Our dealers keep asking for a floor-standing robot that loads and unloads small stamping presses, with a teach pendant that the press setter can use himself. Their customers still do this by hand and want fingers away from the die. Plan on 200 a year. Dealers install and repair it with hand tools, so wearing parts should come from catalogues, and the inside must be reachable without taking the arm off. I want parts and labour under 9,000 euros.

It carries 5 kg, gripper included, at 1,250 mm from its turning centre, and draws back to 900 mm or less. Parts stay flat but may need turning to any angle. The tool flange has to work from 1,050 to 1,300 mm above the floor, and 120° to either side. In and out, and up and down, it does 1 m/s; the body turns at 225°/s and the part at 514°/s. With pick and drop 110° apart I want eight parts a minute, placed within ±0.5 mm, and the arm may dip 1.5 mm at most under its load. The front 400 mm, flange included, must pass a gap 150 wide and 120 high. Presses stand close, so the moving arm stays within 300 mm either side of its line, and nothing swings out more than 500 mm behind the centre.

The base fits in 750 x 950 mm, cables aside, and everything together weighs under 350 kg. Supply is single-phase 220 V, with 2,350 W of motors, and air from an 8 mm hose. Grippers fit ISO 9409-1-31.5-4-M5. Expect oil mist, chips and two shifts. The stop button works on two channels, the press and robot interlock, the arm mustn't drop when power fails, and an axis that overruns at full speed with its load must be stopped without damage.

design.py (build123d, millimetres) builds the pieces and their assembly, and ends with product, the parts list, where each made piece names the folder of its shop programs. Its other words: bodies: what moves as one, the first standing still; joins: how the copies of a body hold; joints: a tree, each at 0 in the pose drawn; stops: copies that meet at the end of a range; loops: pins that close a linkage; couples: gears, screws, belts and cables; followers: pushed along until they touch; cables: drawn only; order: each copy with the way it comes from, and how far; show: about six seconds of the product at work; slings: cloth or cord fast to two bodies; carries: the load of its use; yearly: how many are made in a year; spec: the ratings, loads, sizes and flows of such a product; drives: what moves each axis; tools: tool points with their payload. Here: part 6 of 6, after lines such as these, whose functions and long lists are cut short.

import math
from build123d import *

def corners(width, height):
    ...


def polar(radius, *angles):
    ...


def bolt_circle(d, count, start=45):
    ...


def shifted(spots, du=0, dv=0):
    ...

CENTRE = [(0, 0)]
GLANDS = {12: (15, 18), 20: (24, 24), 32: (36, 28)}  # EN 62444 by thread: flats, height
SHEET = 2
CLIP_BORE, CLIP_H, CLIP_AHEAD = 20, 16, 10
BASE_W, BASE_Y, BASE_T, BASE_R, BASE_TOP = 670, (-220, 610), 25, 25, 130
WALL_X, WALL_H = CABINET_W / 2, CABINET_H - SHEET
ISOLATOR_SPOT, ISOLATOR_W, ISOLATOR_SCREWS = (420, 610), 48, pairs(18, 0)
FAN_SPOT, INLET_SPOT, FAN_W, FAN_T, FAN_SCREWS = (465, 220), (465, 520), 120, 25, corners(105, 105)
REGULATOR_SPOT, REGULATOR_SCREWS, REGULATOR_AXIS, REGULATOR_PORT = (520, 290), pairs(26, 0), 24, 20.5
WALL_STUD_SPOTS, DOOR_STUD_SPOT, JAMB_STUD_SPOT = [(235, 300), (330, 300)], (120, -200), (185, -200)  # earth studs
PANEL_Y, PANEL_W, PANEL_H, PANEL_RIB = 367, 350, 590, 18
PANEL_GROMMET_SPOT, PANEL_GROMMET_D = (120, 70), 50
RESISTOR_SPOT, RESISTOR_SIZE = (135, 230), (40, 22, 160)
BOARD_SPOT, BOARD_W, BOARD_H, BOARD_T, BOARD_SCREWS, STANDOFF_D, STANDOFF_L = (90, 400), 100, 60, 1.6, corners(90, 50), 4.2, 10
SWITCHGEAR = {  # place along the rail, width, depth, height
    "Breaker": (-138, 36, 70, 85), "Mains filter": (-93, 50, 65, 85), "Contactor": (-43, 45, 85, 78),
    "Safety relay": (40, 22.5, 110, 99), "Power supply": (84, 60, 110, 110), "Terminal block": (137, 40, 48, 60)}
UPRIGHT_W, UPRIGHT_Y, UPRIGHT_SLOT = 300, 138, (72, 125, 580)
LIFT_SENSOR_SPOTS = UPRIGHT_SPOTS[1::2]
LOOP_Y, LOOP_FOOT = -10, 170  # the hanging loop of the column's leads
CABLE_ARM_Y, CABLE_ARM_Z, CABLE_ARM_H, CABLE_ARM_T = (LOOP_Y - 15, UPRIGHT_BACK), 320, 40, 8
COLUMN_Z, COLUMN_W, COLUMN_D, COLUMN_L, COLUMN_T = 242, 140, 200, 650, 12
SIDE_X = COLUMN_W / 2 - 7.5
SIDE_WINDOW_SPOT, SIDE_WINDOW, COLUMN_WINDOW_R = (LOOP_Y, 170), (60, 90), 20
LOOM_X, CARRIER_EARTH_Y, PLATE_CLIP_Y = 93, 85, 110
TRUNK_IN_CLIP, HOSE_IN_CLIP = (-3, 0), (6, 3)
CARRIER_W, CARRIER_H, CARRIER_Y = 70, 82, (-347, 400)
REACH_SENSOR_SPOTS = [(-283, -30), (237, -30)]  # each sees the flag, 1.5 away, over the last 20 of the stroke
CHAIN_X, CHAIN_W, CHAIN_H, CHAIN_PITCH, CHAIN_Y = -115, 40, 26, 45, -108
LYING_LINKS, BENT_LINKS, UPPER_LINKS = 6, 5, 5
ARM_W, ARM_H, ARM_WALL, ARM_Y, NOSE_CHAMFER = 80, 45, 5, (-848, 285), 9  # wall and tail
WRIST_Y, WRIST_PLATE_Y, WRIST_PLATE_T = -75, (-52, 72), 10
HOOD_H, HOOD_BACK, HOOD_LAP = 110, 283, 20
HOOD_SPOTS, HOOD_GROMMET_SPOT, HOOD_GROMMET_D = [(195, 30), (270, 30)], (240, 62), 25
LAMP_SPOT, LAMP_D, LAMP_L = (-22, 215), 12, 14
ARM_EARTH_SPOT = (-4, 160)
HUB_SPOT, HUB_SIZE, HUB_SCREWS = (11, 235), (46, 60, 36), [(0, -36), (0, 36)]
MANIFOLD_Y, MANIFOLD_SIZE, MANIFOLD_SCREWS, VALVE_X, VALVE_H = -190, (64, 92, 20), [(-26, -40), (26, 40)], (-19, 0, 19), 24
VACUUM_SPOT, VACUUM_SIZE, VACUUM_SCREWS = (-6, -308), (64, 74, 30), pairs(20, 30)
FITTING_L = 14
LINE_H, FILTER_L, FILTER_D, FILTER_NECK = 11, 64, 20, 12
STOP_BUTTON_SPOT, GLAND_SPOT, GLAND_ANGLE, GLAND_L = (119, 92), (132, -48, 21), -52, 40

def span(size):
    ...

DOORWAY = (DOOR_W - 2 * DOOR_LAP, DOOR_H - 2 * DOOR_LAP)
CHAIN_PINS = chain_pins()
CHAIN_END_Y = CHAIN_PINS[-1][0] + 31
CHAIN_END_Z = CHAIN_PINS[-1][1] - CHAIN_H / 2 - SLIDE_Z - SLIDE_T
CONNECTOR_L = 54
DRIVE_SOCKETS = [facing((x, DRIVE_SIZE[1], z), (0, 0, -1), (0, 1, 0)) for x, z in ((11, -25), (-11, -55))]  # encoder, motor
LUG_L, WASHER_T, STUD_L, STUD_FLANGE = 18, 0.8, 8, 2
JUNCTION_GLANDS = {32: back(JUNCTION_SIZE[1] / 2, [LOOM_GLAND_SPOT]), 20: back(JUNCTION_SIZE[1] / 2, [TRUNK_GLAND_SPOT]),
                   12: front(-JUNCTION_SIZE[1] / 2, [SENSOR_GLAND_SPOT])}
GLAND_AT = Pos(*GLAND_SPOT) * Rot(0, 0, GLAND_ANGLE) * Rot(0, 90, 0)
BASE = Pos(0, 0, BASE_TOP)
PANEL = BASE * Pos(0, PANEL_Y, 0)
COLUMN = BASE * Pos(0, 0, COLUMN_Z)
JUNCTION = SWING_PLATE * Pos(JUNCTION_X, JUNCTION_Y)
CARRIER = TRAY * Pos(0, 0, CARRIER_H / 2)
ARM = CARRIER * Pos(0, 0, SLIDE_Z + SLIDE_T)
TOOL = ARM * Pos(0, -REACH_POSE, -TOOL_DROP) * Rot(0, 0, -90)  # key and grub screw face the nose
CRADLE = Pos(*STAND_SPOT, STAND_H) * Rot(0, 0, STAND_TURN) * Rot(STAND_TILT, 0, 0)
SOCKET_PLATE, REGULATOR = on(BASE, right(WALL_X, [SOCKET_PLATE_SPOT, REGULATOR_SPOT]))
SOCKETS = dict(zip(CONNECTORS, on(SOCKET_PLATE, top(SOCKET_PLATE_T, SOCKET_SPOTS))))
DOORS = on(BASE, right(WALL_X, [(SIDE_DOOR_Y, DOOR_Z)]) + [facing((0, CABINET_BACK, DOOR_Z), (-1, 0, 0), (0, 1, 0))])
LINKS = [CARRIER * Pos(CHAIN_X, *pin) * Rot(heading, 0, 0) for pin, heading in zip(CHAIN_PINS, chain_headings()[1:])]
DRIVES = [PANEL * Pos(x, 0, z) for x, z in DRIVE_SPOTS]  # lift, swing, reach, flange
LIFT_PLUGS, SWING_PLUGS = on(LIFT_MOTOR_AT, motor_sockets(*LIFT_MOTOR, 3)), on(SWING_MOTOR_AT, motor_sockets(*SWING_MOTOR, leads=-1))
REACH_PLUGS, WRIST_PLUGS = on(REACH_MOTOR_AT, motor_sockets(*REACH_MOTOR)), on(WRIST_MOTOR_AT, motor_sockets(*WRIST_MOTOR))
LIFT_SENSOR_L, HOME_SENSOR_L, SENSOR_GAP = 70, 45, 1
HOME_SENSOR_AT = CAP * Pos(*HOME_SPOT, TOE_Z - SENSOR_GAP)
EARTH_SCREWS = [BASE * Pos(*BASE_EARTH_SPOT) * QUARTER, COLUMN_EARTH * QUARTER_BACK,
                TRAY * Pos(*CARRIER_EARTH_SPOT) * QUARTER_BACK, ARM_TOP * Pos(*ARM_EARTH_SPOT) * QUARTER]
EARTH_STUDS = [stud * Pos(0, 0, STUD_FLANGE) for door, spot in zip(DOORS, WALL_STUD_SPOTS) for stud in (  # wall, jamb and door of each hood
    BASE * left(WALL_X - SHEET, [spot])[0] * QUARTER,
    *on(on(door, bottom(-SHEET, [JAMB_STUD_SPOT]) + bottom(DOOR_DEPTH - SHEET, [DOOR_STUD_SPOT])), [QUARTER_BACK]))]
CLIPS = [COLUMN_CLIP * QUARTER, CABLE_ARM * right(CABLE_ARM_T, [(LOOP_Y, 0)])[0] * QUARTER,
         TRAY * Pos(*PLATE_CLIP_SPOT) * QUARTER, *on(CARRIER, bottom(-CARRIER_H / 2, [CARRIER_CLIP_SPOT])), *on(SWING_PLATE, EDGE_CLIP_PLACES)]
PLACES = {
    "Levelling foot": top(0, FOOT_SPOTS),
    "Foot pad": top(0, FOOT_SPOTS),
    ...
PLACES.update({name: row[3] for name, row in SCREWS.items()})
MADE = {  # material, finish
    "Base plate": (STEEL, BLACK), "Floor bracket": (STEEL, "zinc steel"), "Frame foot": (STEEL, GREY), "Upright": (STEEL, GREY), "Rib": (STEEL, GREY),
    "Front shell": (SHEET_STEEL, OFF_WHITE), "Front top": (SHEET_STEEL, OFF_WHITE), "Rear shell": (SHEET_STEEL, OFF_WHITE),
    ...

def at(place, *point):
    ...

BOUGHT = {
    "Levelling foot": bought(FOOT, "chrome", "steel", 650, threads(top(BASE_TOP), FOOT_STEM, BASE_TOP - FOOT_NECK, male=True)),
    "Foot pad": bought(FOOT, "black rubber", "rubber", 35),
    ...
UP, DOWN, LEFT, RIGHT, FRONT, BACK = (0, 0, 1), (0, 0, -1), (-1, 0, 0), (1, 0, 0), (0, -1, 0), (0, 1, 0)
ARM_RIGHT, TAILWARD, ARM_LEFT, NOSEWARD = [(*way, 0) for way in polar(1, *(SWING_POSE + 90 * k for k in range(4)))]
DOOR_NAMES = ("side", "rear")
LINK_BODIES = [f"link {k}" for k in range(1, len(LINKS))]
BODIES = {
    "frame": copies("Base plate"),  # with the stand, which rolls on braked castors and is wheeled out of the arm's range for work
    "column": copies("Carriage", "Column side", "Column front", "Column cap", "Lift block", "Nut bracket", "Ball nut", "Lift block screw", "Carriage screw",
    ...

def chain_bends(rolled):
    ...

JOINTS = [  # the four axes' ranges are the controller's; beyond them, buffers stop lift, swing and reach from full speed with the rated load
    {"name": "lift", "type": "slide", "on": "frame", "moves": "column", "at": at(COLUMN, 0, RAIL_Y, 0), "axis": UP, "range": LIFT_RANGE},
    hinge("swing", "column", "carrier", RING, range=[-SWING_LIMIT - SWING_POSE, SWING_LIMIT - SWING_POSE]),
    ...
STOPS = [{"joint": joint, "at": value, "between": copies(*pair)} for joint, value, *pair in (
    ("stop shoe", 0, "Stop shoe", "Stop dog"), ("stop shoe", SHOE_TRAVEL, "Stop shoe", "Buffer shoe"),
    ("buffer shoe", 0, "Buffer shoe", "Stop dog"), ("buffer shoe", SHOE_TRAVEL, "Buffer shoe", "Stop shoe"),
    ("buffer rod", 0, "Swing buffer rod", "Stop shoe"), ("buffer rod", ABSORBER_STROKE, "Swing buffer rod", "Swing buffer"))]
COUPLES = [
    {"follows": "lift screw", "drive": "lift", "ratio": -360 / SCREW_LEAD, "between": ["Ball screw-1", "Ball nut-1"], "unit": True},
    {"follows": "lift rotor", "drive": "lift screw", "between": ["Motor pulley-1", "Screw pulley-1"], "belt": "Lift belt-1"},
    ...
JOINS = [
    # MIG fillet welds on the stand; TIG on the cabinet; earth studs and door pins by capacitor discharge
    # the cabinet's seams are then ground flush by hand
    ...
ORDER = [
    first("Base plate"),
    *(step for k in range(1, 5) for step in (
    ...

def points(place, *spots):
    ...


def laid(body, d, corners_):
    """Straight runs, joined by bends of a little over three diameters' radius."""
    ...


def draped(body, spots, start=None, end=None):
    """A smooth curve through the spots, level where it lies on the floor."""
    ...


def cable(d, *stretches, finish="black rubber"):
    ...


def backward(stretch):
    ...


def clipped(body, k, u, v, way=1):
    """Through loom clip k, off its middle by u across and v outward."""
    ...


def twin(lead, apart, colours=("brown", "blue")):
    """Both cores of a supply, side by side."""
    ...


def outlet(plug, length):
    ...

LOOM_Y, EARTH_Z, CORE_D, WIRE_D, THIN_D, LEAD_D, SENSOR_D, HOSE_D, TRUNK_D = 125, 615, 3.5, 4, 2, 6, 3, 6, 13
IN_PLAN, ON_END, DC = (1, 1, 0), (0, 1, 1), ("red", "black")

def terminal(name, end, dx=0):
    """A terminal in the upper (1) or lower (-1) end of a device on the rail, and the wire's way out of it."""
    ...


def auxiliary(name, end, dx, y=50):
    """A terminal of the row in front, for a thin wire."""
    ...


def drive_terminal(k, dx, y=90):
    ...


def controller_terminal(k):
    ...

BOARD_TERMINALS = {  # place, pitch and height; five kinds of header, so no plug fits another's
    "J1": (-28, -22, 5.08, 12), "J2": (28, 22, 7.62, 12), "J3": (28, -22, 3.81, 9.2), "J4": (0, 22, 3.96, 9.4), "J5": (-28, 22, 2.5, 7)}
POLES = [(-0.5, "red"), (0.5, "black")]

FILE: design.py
def board_terminal(name, pole=0):
    x, y, pitch, height = BOARD_TERMINALS[name]
    return [(BOARD_SPOT[0] + x + pole * pitch, STANDOFF_L - SHEET + BOARD_T + height, BOARD_SPOT[1] - y)]


def socket_terminal(name, dy=0, dz=0):
    x, y, z = SOCKETS[name].position - PANEL.position
    return [(x - 16, y + dy, z + dz), (180, y + dy, z + dz)]


def wire(route, colour="black", d=WIRE_D):
    return cable(d, laid("frame", d, points(PANEL, *route)), finish=f"{colour} plastic")


def jumper(a, b, colour="black", d=WIRE_D):
    return wire(a + b[::-1], colour, d)


def loom(a, b, colour="black", d=WIRE_D):
    """Out to the loom in front of the switchgear, across, and in again."""
    (x0, y0, z0), (x1, _, z1) = a[-1], b[-1]
    knee = [(x0, LOOM_Y, z1)] if min(abs(x1 - x0), abs(z1 - z0)) > 8 * d else []
    return wire(a + [(x0, LOOM_Y, z0)] * (y0 != LOOM_Y) + knee + [(x1, LOOM_Y, z1)] + b[::-1], colour, d)


def grommet_way(k):
    return PANEL_GROMMET_SPOT[0] + 10 * (k % 3 - 1), PANEL_GROMMET_SPOT[1] + 10 * (k // 3 - 1)


def to_drive(k, drive, socket):
    """From behind the panel, through its grommet, to a plug on a drive."""
    x, z = grommet_way(k)
    plug = outlet(DRIVES[drive] * DRIVE_SOCKETS[socket], 0)[0]
    return [Vector(x, plug.Y, BASE_TOP + z), Vector(plug.X, plug.Y, BASE_TOP + z), plug]


def lift_lead(k):
    start, turn = outlet(LIFT_PLUGS[k], 28)
    x, z = grommet_way(2 - k)
    return [start, turn, Vector(x, turn.Y, turn.Z), Vector(x, turn.Y, BASE_TOP + z)]


LOOP_LEADS, CARRIER_LEADS = corners(7, 7), bolt_circle(12.4, 6, 270)[::-1] + CENTRE
LOOP_X = SIDE_X + COLUMN_T / 2 + CLIP_H, UPRIGHT_W / 2 + CABLE_ARM_T + CLIP_H


def column_lead(start, k, d):
    """Down the column, and out of its window."""
    (u, v), z = LOOP_LEADS[k], at(COLUMN, 0, 0, SIDE_WINDOW_SPOT[1]).Z
    return laid("column", d, [start, start - Vector(0, 0, 150), *points(Pos(v, LOOP_Y - u, z + v), (35, 0, 100), (35, 0, 0), (LOOP_X[0], 0, 0), (LOOP_X[0], 0, -40))])


def lift_loop(k):
    """From the clip on the column, down round a loop that rolls with the lift, and up to the clip on the cable arm."""
    (u, v), middle, radius = LOOP_LEADS[k], sum(LOOP_X) / 2, (LOOP_X[1] - LOOP_X[0]) / 2
    bow = [["frame", at(BASE, middle + x, LOOP_Y - u, LOOP_FOOT + radius + z), way] for (x, z), way in zip(polar(radius - v, 180, 270, 0), (DOWN, RIGHT, UP))]
    return clipped("column", 0, u, v, -1) + bow + clipped("frame", 1, u, -v)


def loop_tail(k):
    """From the cable arm, past the upright, to the back of the panel's grommet."""
    (u, v), (x, z) = LOOP_LEADS[k], grommet_way(3 + k)
    out, near, far, high = LOOP_X[1] - v, LOOP_Y - u - PANEL_Y, u - 100, CABLE_ARM_Z + 60 + u
    return [(out, near, CABLE_ARM_Z + 30), (out, near, high), (out, far, high), (out, far, z), (x, -40, z)]


def from_grommet(k):
    x, z = grommet_way(k)
    return [(x, LOOM_Y, z)]


def lift_sensor_lead(k):
    (x, z), (gx, gz) = LIFT_SENSOR_SPOTS[k], grommet_way(7 + k)
    tail = COLUMN_D / 2 + SENSOR_GAP + LIFT_SENSOR_L - PANEL_Y
    return [(x, tail, z), (x, -45, z), (gx, -45, gz)] + from_grommet(7 + k)


def trunk_lead(drive, socket):
    plug = outlet(DRIVES[drive] * DRIVE_SOCKETS[socket], 0)[0]
    end, stub = points(PANEL, *socket_terminal("Trunk", 7 * socket - 3.5, 7 * drive - 17.5))
    low = end.Z - 45
    return [plug, Vector(plug.X, plug.Y, low), Vector(80, plug.Y + 7 * socket, low), stub, end]


def loom_gland(k):
    u, v = CARRIER_LEADS[k]
    return [["carrier", at(JUNCTION * JUNCTION_GLANDS[32][0], -u, -v, GLANDS[32][1]), TAILWARD]]


def over_plate(k):
    """Through the clip on the swing plate, and down behind the plate."""
    u, v = CARRIER_LEADS[k]
    return clipped("carrier", 2, u, v) + [["carrier", at(CLIPS[2], 85, u, v - CLIP_H), TAILWARD]]


def carrier_loom(k):
    """Over the swing plate, and on through the clip under the carrier."""
    u, v = CARRIER_LEADS[k]
    return over_plate(k) + clipped("carrier", 3, u, -v, -1) + [["carrier", at(CLIPS[3], -CARRIER_W / 2, u, CLIP_H - v), ARM_LEFT]]


def trunk_fall(in_clip, aside):
    """From the clip on the swing plate's edge, past the cabinet, and round a loop on the floor that pays out for lift and swing."""
    spots = [(141, 215, 1055), (180, 295, 892), (228, 460, 790), (256, 580, 450), (255, 655, 160), (295, 690, 35), (385, 620, 8), (392, 520, 100)]
    return clipped("carrier", 4, *in_clip) + draped("frame", points(Pos(aside), *spots), (0.2, 0.4, -0.9), (-0.2, -0.35, 0.9))


def sensor_lead(k, *onward):
    """Out of a reach sensor toward the carrier's middle, and down past its side."""
    (y, z), x, way = REACH_SENSOR_SPOTS[k], CARRIER_W / 2 + 3.5, 1 - 2 * k
    return laid("carrier", SENSOR_D, points(CARRIER, (x, y + way * 14, z), (x, y + way * 30, z), (x, y + way * 30, -CARRIER_H / 2 - CLIP_H), *onward))


def reach_lead(k):
    """From the motor's plug, forward past the gearbox, and down to the loom under the carrier."""
    way, (start, turn) = backward(loom_gland(k) + carrier_loom(k)), outlet(REACH_PLUGS[k], 56 - 35 * k)
    knee, end = turn + Vector(NOSEWARD) * 45, way[0][1]
    foot = end + (knee - end).project_to_line(Vector(ARM_LEFT))
    return laid("carrier", LEAD_D, [start, turn, knee, foot, end]) + way[1:]


def chain_lead(k):
    x = 7 * k - 10.5
    return (carrier_loom(2 + k)
            + [["carrier", at(CARRIER, CHAIN_X + x, CHAIN_Y + y, CHAIN_PINS[0][1]), NOSEWARD] for y in (LYING_LINKS * CHAIN_PITCH + 20, CHAIN_PITCH / 2)]
            + [[body, at(link, x, CHAIN_PITCH / 2, 0), link.y_axis.direction] for body, link in zip(LINK_BODIES, LINKS)])


def lug_tail(place, length):
    return points(place, (LUG_L, 0, 2.6), (LUG_L + length, 0, 2.6))


def earth_feed(tail):
    """From the terminal block over the panel, and down to a lug's tail."""
    tail, start = [tuple(spot - PANEL.position) for spot in reversed(tail)], terminal("Terminal block", 1, 15)[0]
    x, y, _ = tail[0]
    return wire([start, (*start[:2], EARTH_Z), (x, start[1], EARTH_Z), (x, y, EARTH_Z), *tail], "green")

def door_strap(k):
    jamb, door = (lug_tail(stud, 20) for stud in EARTH_STUDS[3 * k + 1:3 * k + 3])
    crown = at(DOORS[k], DOORWAY[0] / 2 - 10, DOOR_STUD_SPOT[1] + 90, -35)
    return cable(WIRE_D, [[f"{DOOR_NAMES[k]} door", door[0], UP], ["frame", crown, DOORS[k].x_axis.direction]], laid("frame", WIRE_D, jamb[::-1]), finish="green plastic")


def into_hood(k, x_end):
    x, z = CHAIN_X + 7 * k - 10.5, CHAIN_END_Z + CHAIN_H / 2
    y, high = shifted(corners(8, 8), *HOOD_GROMMET_SPOT)[3 - k]
    return [(x, CHAIN_END_Y - 8, z), (x, CHAIN_END_Y + 25, z), (x, y, high), (x_end, y, high)]


HUB_LEFT, HUB_FRONT = HUB_SPOT[0] - HUB_SIZE[0] / 2, HUB_SPOT[1] - HUB_SIZE[1] / 2
MOUTHS = [at(place, 0, 0, FITTING_L) for place in PLACES["Fitting"]]
FILTER_INLETS, FILTER_OUTLETS = ([at(place, 0, 0, z) for place in PLACES["Line filter"]] for z in span(FILTER_L))
PLUG_TAILS = {name: at(place, 0, 0, CONNECTOR_L) for name, place in SOCKETS.items()}
ISOLATOR_Y, ISOLATOR_Z, ISOLATOR_BACK = ISOLATOR_SPOT[0] - PANEL_Y, ISOLATOR_SPOT[1], SHEET + 45 - WALL_X
TRUNK_GLAND, SENSOR_GLAND = (at(JUNCTION * JUNCTION_GLANDS[thread][0], 0, 0, GLANDS[thread][1]) for thread in (20, 12))
HOSE_FALL, HOSE_ON = trunk_fall(HOSE_IN_CLIP, (7, 7, 4)), chain_lead(3)
HOSE_TURN = [["carrier", (HOSE_FALL[0][1] + HOSE_ON[0][1]) / 2 + Vector(NOSEWARD) * 19, (HOSE_ON[0][1] - HOSE_FALL[0][1]).normalized()]]
NEXT_CONTACTOR = SWITCHGEAR["Contactor"][1] + 2

CABLES = [
    # outside the cabinet
    cable(13, draped("frame", [at(CRADLE * GLAND_AT, 0, 0, GLAND_L), *points(
        Pos(), (-294, -434, 850), (-308, -450, 780), (-342, -460, 680), (-425, -460, 550), (-525, -460, 427), (-623, -470, 297), (-672, -485, 174),
        (-670, -520, 70), (-560, -620, 7), (-150, -720, 7), (220, -630, 7), (327, -480, 7), (361, -355, 7), (376, -214, 7), (367, -103, 7), (350, 130, 7),
        (400, 240, 7), (472, 285, 7), (528, 360, 7), (515, 425, 7), (450, 432, 7), (375, 364, 7), (290, 356, 7), (240, 295, 7), (305, 245, 7), (385, 305, 20),
        (424, 370, 20), (414, 428, 28), (368, 452, 74), (352, 450, 160)), PLUG_TAILS["Pendant"]], (CRADLE * GLAND_AT).z_axis.direction, LEFT)),
    cable(TRUNK_D, [["carrier", TRUNK_GLAND, TAILWARD]], trunk_fall(TRUNK_IN_CLIP, (0, 0, 0)), [["frame", PLUG_TAILS["Trunk"], LEFT]]),
    cable(10, draped("frame", [PLUG_TAILS["Interlock"], *points(Pos(), (380, 480, 215), (440, 550, 70), (510, 585, 6), (596, 563, 6), (742, 636, 6))], RIGHT)),
    cable(10, draped("frame", [PLUG_TAILS["Mains"], *points(Pos(), (390, 530, 190), (450, 590, 50), (540, 620, 6), (716, 750, 6), (787, 767, 6))], RIGHT)),
    cable(8, draped("frame", [at(REGULATOR, REGULATOR_PORT, 0, REGULATOR_AXIS), *points(
        Pos(), (222, 625, 350), (170, 640, 205), (40, 610, 140), (-140, 590, 155), (-255, 586, 165), (-289, 556, 146), (-268, 502, 135), (-226, 458, 135))], BACK)),
    # mains
    *twin(wire(socket_terminal("Mains") + [(180, LOOM_Y, ISOLATOR_Z + 15), (-110, LOOM_Y, ISOLATOR_Z + 15), (-140, ISOLATOR_Y + 10, ISOLATOR_Z + 15),
                                     (ISOLATOR_BACK, ISOLATOR_Y + 10, ISOLATOR_Z + 15)]), ON_END),
    *twin(wire([(ISOLATOR_BACK, ISOLATOR_Y - 10, ISOLATOR_Z), (-160, ISOLATOR_Y - 10, ISOLATOR_Z), (SWITCHGEAR["Breaker"][0], 25, ISOLATOR_Z),
                terminal("Breaker", 1)[0]]), BACK),
    *(core for lead in (
        jumper(terminal("Breaker", -1), terminal("Mains filter", -1)),
        jumper(terminal("Mains filter", 1, 10), terminal("Contactor", 1, -10)),
        loom(terminal("Mains filter", 1, -10), terminal("Power supply", 1, -15)),
        jumper(terminal("Contactor", -1, -5), terminal("Contactor", -1, NEXT_CONTACTOR - 12)),
        loom(terminal("Contactor", -1, NEXT_CONTACTOR + 12), drive_terminal(0, 5)),
        *(jumper(drive_terminal(k, -15), drive_terminal(k + 1, 5)) for k in range(3))) for core in twin(lead, IN_PLAN)),
    *twin(wire([(RESISTOR_SPOT[0], 10, z) for _, _, z in drive_terminal(0, 0)] + drive_terminal(0, 0, 40)[::-1]), IN_PLAN, ("white", "white")),
    # earth
    loom(socket_terminal("Mains", 0, -6), terminal("Terminal block", 1, 15), "green"),
    *(earth_feed(lug_tail(place, 25)) for place in (EARTH_SCREWS[0], *EARTH_STUDS[::3])),
    *(door_strap(k) for k in range(2)),
    cable(WIRE_D, laid("column", WIRE_D, lug_tail(EARTH_SCREWS[1], 5)), lift_loop(3),
          loom(loop_tail(3) + from_grommet(6), terminal("Terminal block", -1, 4))["through"], finish="green plastic"),
    loom(socket_terminal("Trunk", 0, -7), terminal("Terminal block", -1, 17), "green"),
    cable(WIRE_D, laid("carrier", WIRE_D, lug_tail(EARTH_SCREWS[2], 5)), backward(loom_gland(5)), finish="green plastic"),
    cable(WIRE_D, laid("arm", WIRE_D, lug_tail(EARTH_SCREWS[3], HUB_FRONT - ARM_EARTH_SPOT[1] - LUG_L)), finish="green plastic"),
    # 24 V, stop circuit and bus
    *twin(jumper(terminal("Power supply", 1, 10), terminal("Terminal block", 1, -10)), IN_PLAN, DC),
    *(loom(terminal("Terminal block", -1, 5 * pole - 14), board_terminal("J1", pole), colour, THIN_D) for pole, colour in POLES),
    *twin(loom(terminal("Terminal block", -1, -5), controller_terminal(0)), (1, 0, 1), DC),
    *twin(loom(terminal("Terminal block", 1, 2), terminal("Safety relay", 1, 7)), IN_PLAN, DC),
    *twin(jumper(terminal("Safety relay", 1, -2), terminal("Contactor", 1, NEXT_CONTACTOR + 5)), IN_PLAN, DC),
    *twin(loom(terminal("Safety relay", 1, -8), terminal("Contactor", 1, 10)), (1, 1, 1), DC),
    *(jumper(a, b, "white", THIN_D) for a, b in (  # the mirror contacts' loop
        (auxiliary("Safety relay", 1, -6), auxiliary("Contactor", 1, NEXT_CONTACTOR + 10)),
        (auxiliary("Contactor", 1, NEXT_CONTACTOR - 10), auxiliary("Contactor", 1, 10)),
        (auxiliary("Contactor", 1, -10, 62), auxiliary("Safety relay", 1, 6, 62)))),
    loom(terminal("Terminal block", -1, 10), auxiliary("Contactor", -1, -10), "red", THIN_D),  # the brake's current
    jumper(auxiliary("Contactor", -1, 10), auxiliary("Contactor", -1, NEXT_CONTACTOR - 10), "red", THIN_D),
    loom(auxiliary("Contactor", -1, NEXT_CONTACTOR + 4), board_terminal("J3", 1), "red", THIN_D),
    *(loom(board_terminal("J3", pole), drive_terminal(0, 18 + 4 * pole), "blue", THIN_D) for pole in (-1, 0)),
    loom(terminal("Safety relay", -1), drive_terminal(0, -5), "blue"),  # quick stop
    *(jumper(drive_terminal(k, -15, 70), drive_terminal(k + 1, 5, 70), "blue") for k in range(3)),
    loom(socket_terminal("Pendant", 0, 4), terminal("Safety relay", -1, -7), "yellow"),
    loom(socket_terminal("Pendant", 0, -4), controller_terminal(1), "grey"),
    loom(socket_terminal("Interlock", 0, -3), controller_terminal(7), "grey"),
    loom(socket_terminal("Interlock", 0, 3), terminal("Safety relay", -1, 7), "yellow"),
    loom(controller_terminal(2), drive_terminal(3, -15, 97), "grey"),
    *(jumper(drive_terminal(k, -15, 110), drive_terminal(k + 1, 5, 110), "grey") for k in range(3)),
    *(loom(socket_terminal("Trunk", 0, 8 + 3 * pole), board_terminal("J4", pole), colour, THIN_D) for pole, colour in POLES),
    loom(socket_terminal("Trunk"), controller_terminal(3), "grey"),
    *(loom([(SHEET + FAN_T - 8 - WALL_X + 5 * pole, LOOM_Y, FAN_SPOT[1] + FAN_W / 2)], board_terminal("J5", pole), colour, THIN_D) for pole, colour in POLES),
    # lift and swing
    *(cable(LEAD_D, laid("frame", LEAD_D, lift_lead(k) + to_drive(2 - k, 0, k))) for k in range(2)),
    loom([tuple(p - PANEL.position) for p in lift_lead(2)] + from_grommet(0), board_terminal("J2")),
    *(loom(lift_sensor_lead(k), controller_terminal(4 + k), "grey", SENSOR_D) for k in range(2)),
    *(cable(LEAD_D, column_lead(outlet(SWING_PLUGS[k], 0)[0], k, LEAD_D), lift_loop(k),
            laid("frame", LEAD_D, points(PANEL, *loop_tail(k)) + to_drive(3 + k, 1, k))) for k in range(2)),
    cable(SENSOR_D, column_lead(at(HOME_SENSOR_AT, 0, 0, -HOME_SENSOR_L), 2, SENSOR_D), lift_loop(2),
          loom(loop_tail(2) + from_grommet(5), controller_terminal(6), d=SENSOR_D)["through"], finish="grey plastic"),
    # carrier
    *(cable(LEAD_D, laid("frame", LEAD_D, trunk_lead(drive, socket))) for drive in (2, 3) for socket in range(2)),
    *(cable(LEAD_D, reach_lead(k)) for k in range(2)),
    cable(SENSOR_D, sensor_lead(0, (LOOM_X, -193, -55), (LOOM_X, -160, -54)), [["carrier", SENSOR_GLAND, TAILWARD]]),
    cable(SENSOR_D, sensor_lead(1, (LOOM_X - 12, REACH_SENSOR_SPOTS[1][0] - 30, -CARRIER_H / 2 - CLIP_H)), backward(loom_gland(6) + over_plate(6))),
    # energy chain and arm
    *(cable(LEAD_D, loom_gland(2 + k), chain_lead(k), laid("arm", LEAD_D, points(ARM, *into_hood(k, HUB_LEFT)))) for k in range(3)),
    cable(HOSE_D, draped("frame", [at(REGULATOR, -REGULATOR_PORT, 0, REGULATOR_AXIS), *points(Pos(), (265, 445, 385), (345, 475, 255))], FRONT),
          backward(HOSE_FALL), HOSE_TURN, HOSE_ON, laid("arm", HOSE_D, points(ARM, *into_hood(3, -17), (-17, 120, 62))),
          draped("arm", [*points(ARM, (-24, 50, 60), (-37, -10, 65), (-37, -80, 80), (-32, -122, 108)), MOUTHS[5]], NOSEWARD, DOWN)),
    *(cable(LEAD_D, draped("arm", [outlet(WRIST_PLUGS[k], 0)[0], *points(
        ARM, (-60 + 16 * k, WRIST_Y, 130), (-52 + 6 * k, WRIST_Y + 12, 76), (-30 + 8 * k, 10, 70), (-4 + 8 * k, 120, 66), (-4 + 8 * k, HUB_FRONT, 66))], DOWN, TAILWARD))
      for k in range(2)),
    *(cable(SENSOR_D, draped("arm", points(ARM, (x, MANIFOLD_Y + 23, ARM_H + MANIFOLD_SIZE[2] + VALVE_H + 8), (x / 2 - 24, MANIFOLD_Y + 50, 116 + x / 5),
                                           (-38, WRIST_Y, 92 + x / 5), (-20, 10, 82 + x / 5), (20 + x / 4, 130, 66), (20 + x / 4, HUB_FRONT, 66)), UP, TAILWARD),
            finish="#b01828 plastic") for x in VALVE_X),
    cable(SENSOR_D, laid("arm", SENSOR_D, points(ARM, (20, VACUUM_SPOT[1] + VACUUM_SIZE[1] / 2, 60), (20, -262, 60), (36, -242, 60), (36, 20, 60), (30, 50, 60), (30, HUB_FRONT, 60)))),
    *(cable(2, laid("arm", 2, points(ARM, (x, y, HOOD_H - LAMP_L), (x, y, 77), (HUB_LEFT, y, 77))), finish=f"{colour} plastic")
      for (x, y), colour in zip(shifted([(0, -2.5), (0, 2.5)], *LAMP_SPOT), ("red", "black"))),
    *(cable(HOSE_D, draped("arm", [MOUTHS[k], (MOUTHS[k] + MOUTHS[9 + k]) / 2 + Vector(0, 0, 46), MOUTHS[9 + k]], UP, DOWN)) for k in range(3)),
    *(cable(HOSE_D, draped("arm", ends, NOSEWARD, NOSEWARD)) for ends in zip([MOUTHS[6], *FILTER_OUTLETS[:2], FILTER_OUTLETS[4], MOUTHS[7]], FILTER_INLETS)),
    cable(HOSE_D, draped("arm", [FILTER_OUTLETS[2], (FILTER_OUTLETS[2] + FILTER_OUTLETS[3]) / 2 + Vector(NOSEWARD) * 20, FILTER_OUTLETS[3]], NOSEWARD, TAILWARD)),
]

# ---------------------------------------------------------------- one press-loading cycle


def reach_stroke(states):
    """The arm runs out or in, and the energy chain rolls on by one link for each two pitches. Its two middle pins find their own angle."""
    return [{"move": {"reach": 2 * CHAIN_PITCH * rolled,
                      **{body: now - drawn for body, now, drawn in zip(LINK_BODIES, chain_bends(rolled), chain_bends(0)) if body not in LINK_BODIES[4:6]}},
             "seconds": 0.125, "steady": True} for rolled in states]


REACH_OUT, REACH_IN = reach_stroke(range(1, UPPER_LINKS + 1)), reach_stroke(reversed(range(UPPER_LINKS)))
SHOW = [
    *REACH_OUT, {"move": {"lift": -200}, "seconds": 0.6}, {"move": {"lift": 0}, "seconds": 0.5}, *REACH_IN,
    {"move": {"swing": 110, "flange": -110}, "seconds": 0.9},
    *REACH_OUT, {"move": {"lift": -120}, "seconds": 0.4}, {"move": {"lift": 0}, "seconds": 0.4}, *REACH_IN,
    {"move": {"swing": 0, "flange": 0}, "seconds": 0.9},
]

product = {
    "name": "Four-axis press-loading robot with teach pendant",
    "yearly": 200,
    "pieces": {**{name: {"folder": name.lower().replace(" ", "_"), "material": material, "finish": finish} for name, (material, finish) in MADE.items()}, **BOUGHT},
    "bodies": BODIES,
    "joins": JOINS,
    "joints": JOINTS,
    "stops": STOPS,
    "couples": COUPLES,
    "followers": [{"joint": "buffer rod", "between": ["Swing buffer rod-1", "Stop shoe-1"], "toward": -1}],  # by the absorber's own return spring
    "loops": [{"between": [LINK_BODIES[-1], "arm"], "at": LINKS[-1].position, "axis": ARM_LEFT}],
    "slings": [["Bellows-1", "column", "frame"]],  # it folds between the two, and is never drawn taut
    "drives": [
        {"joint": "lift", "by": ["Lift stator-1", "Lift rotor-1"], "rated": 900, "peak": 2700, "speed": 1000, "brake": True},
        {"joint": "swing", "by": ["Swing stator-1", "Swing rotor-1"], "rated": 145, "peak": 180, "speed": 225},  # the peak is limited in the drive, to spare the absorber
        {"joint": "reach", "by": ["Reach stator-1", "Reach rotor-1"], "rated": 360, "peak": 1000, "speed": 1000},
        {"joint": "flange", "by": ["Wrist stator-1", "Wrist rotor-1"], "rated": 18, "peak": 30, "speed": 514},
    ],
    "tools": [{"on": "Spindle-1", "at": TOOL.position, "payload_kg": 5}],
    "carries": [{"on": ["Spindle-1"], "newtons": 50}],
    "cables": CABLES,
    "order": ORDER,
    "show": SHOW,
    "spec": {"grams": 283000, "volts": 220, "watts": 2350, "mates": [["Spindle-1", "PCD 31.5"]]},
}
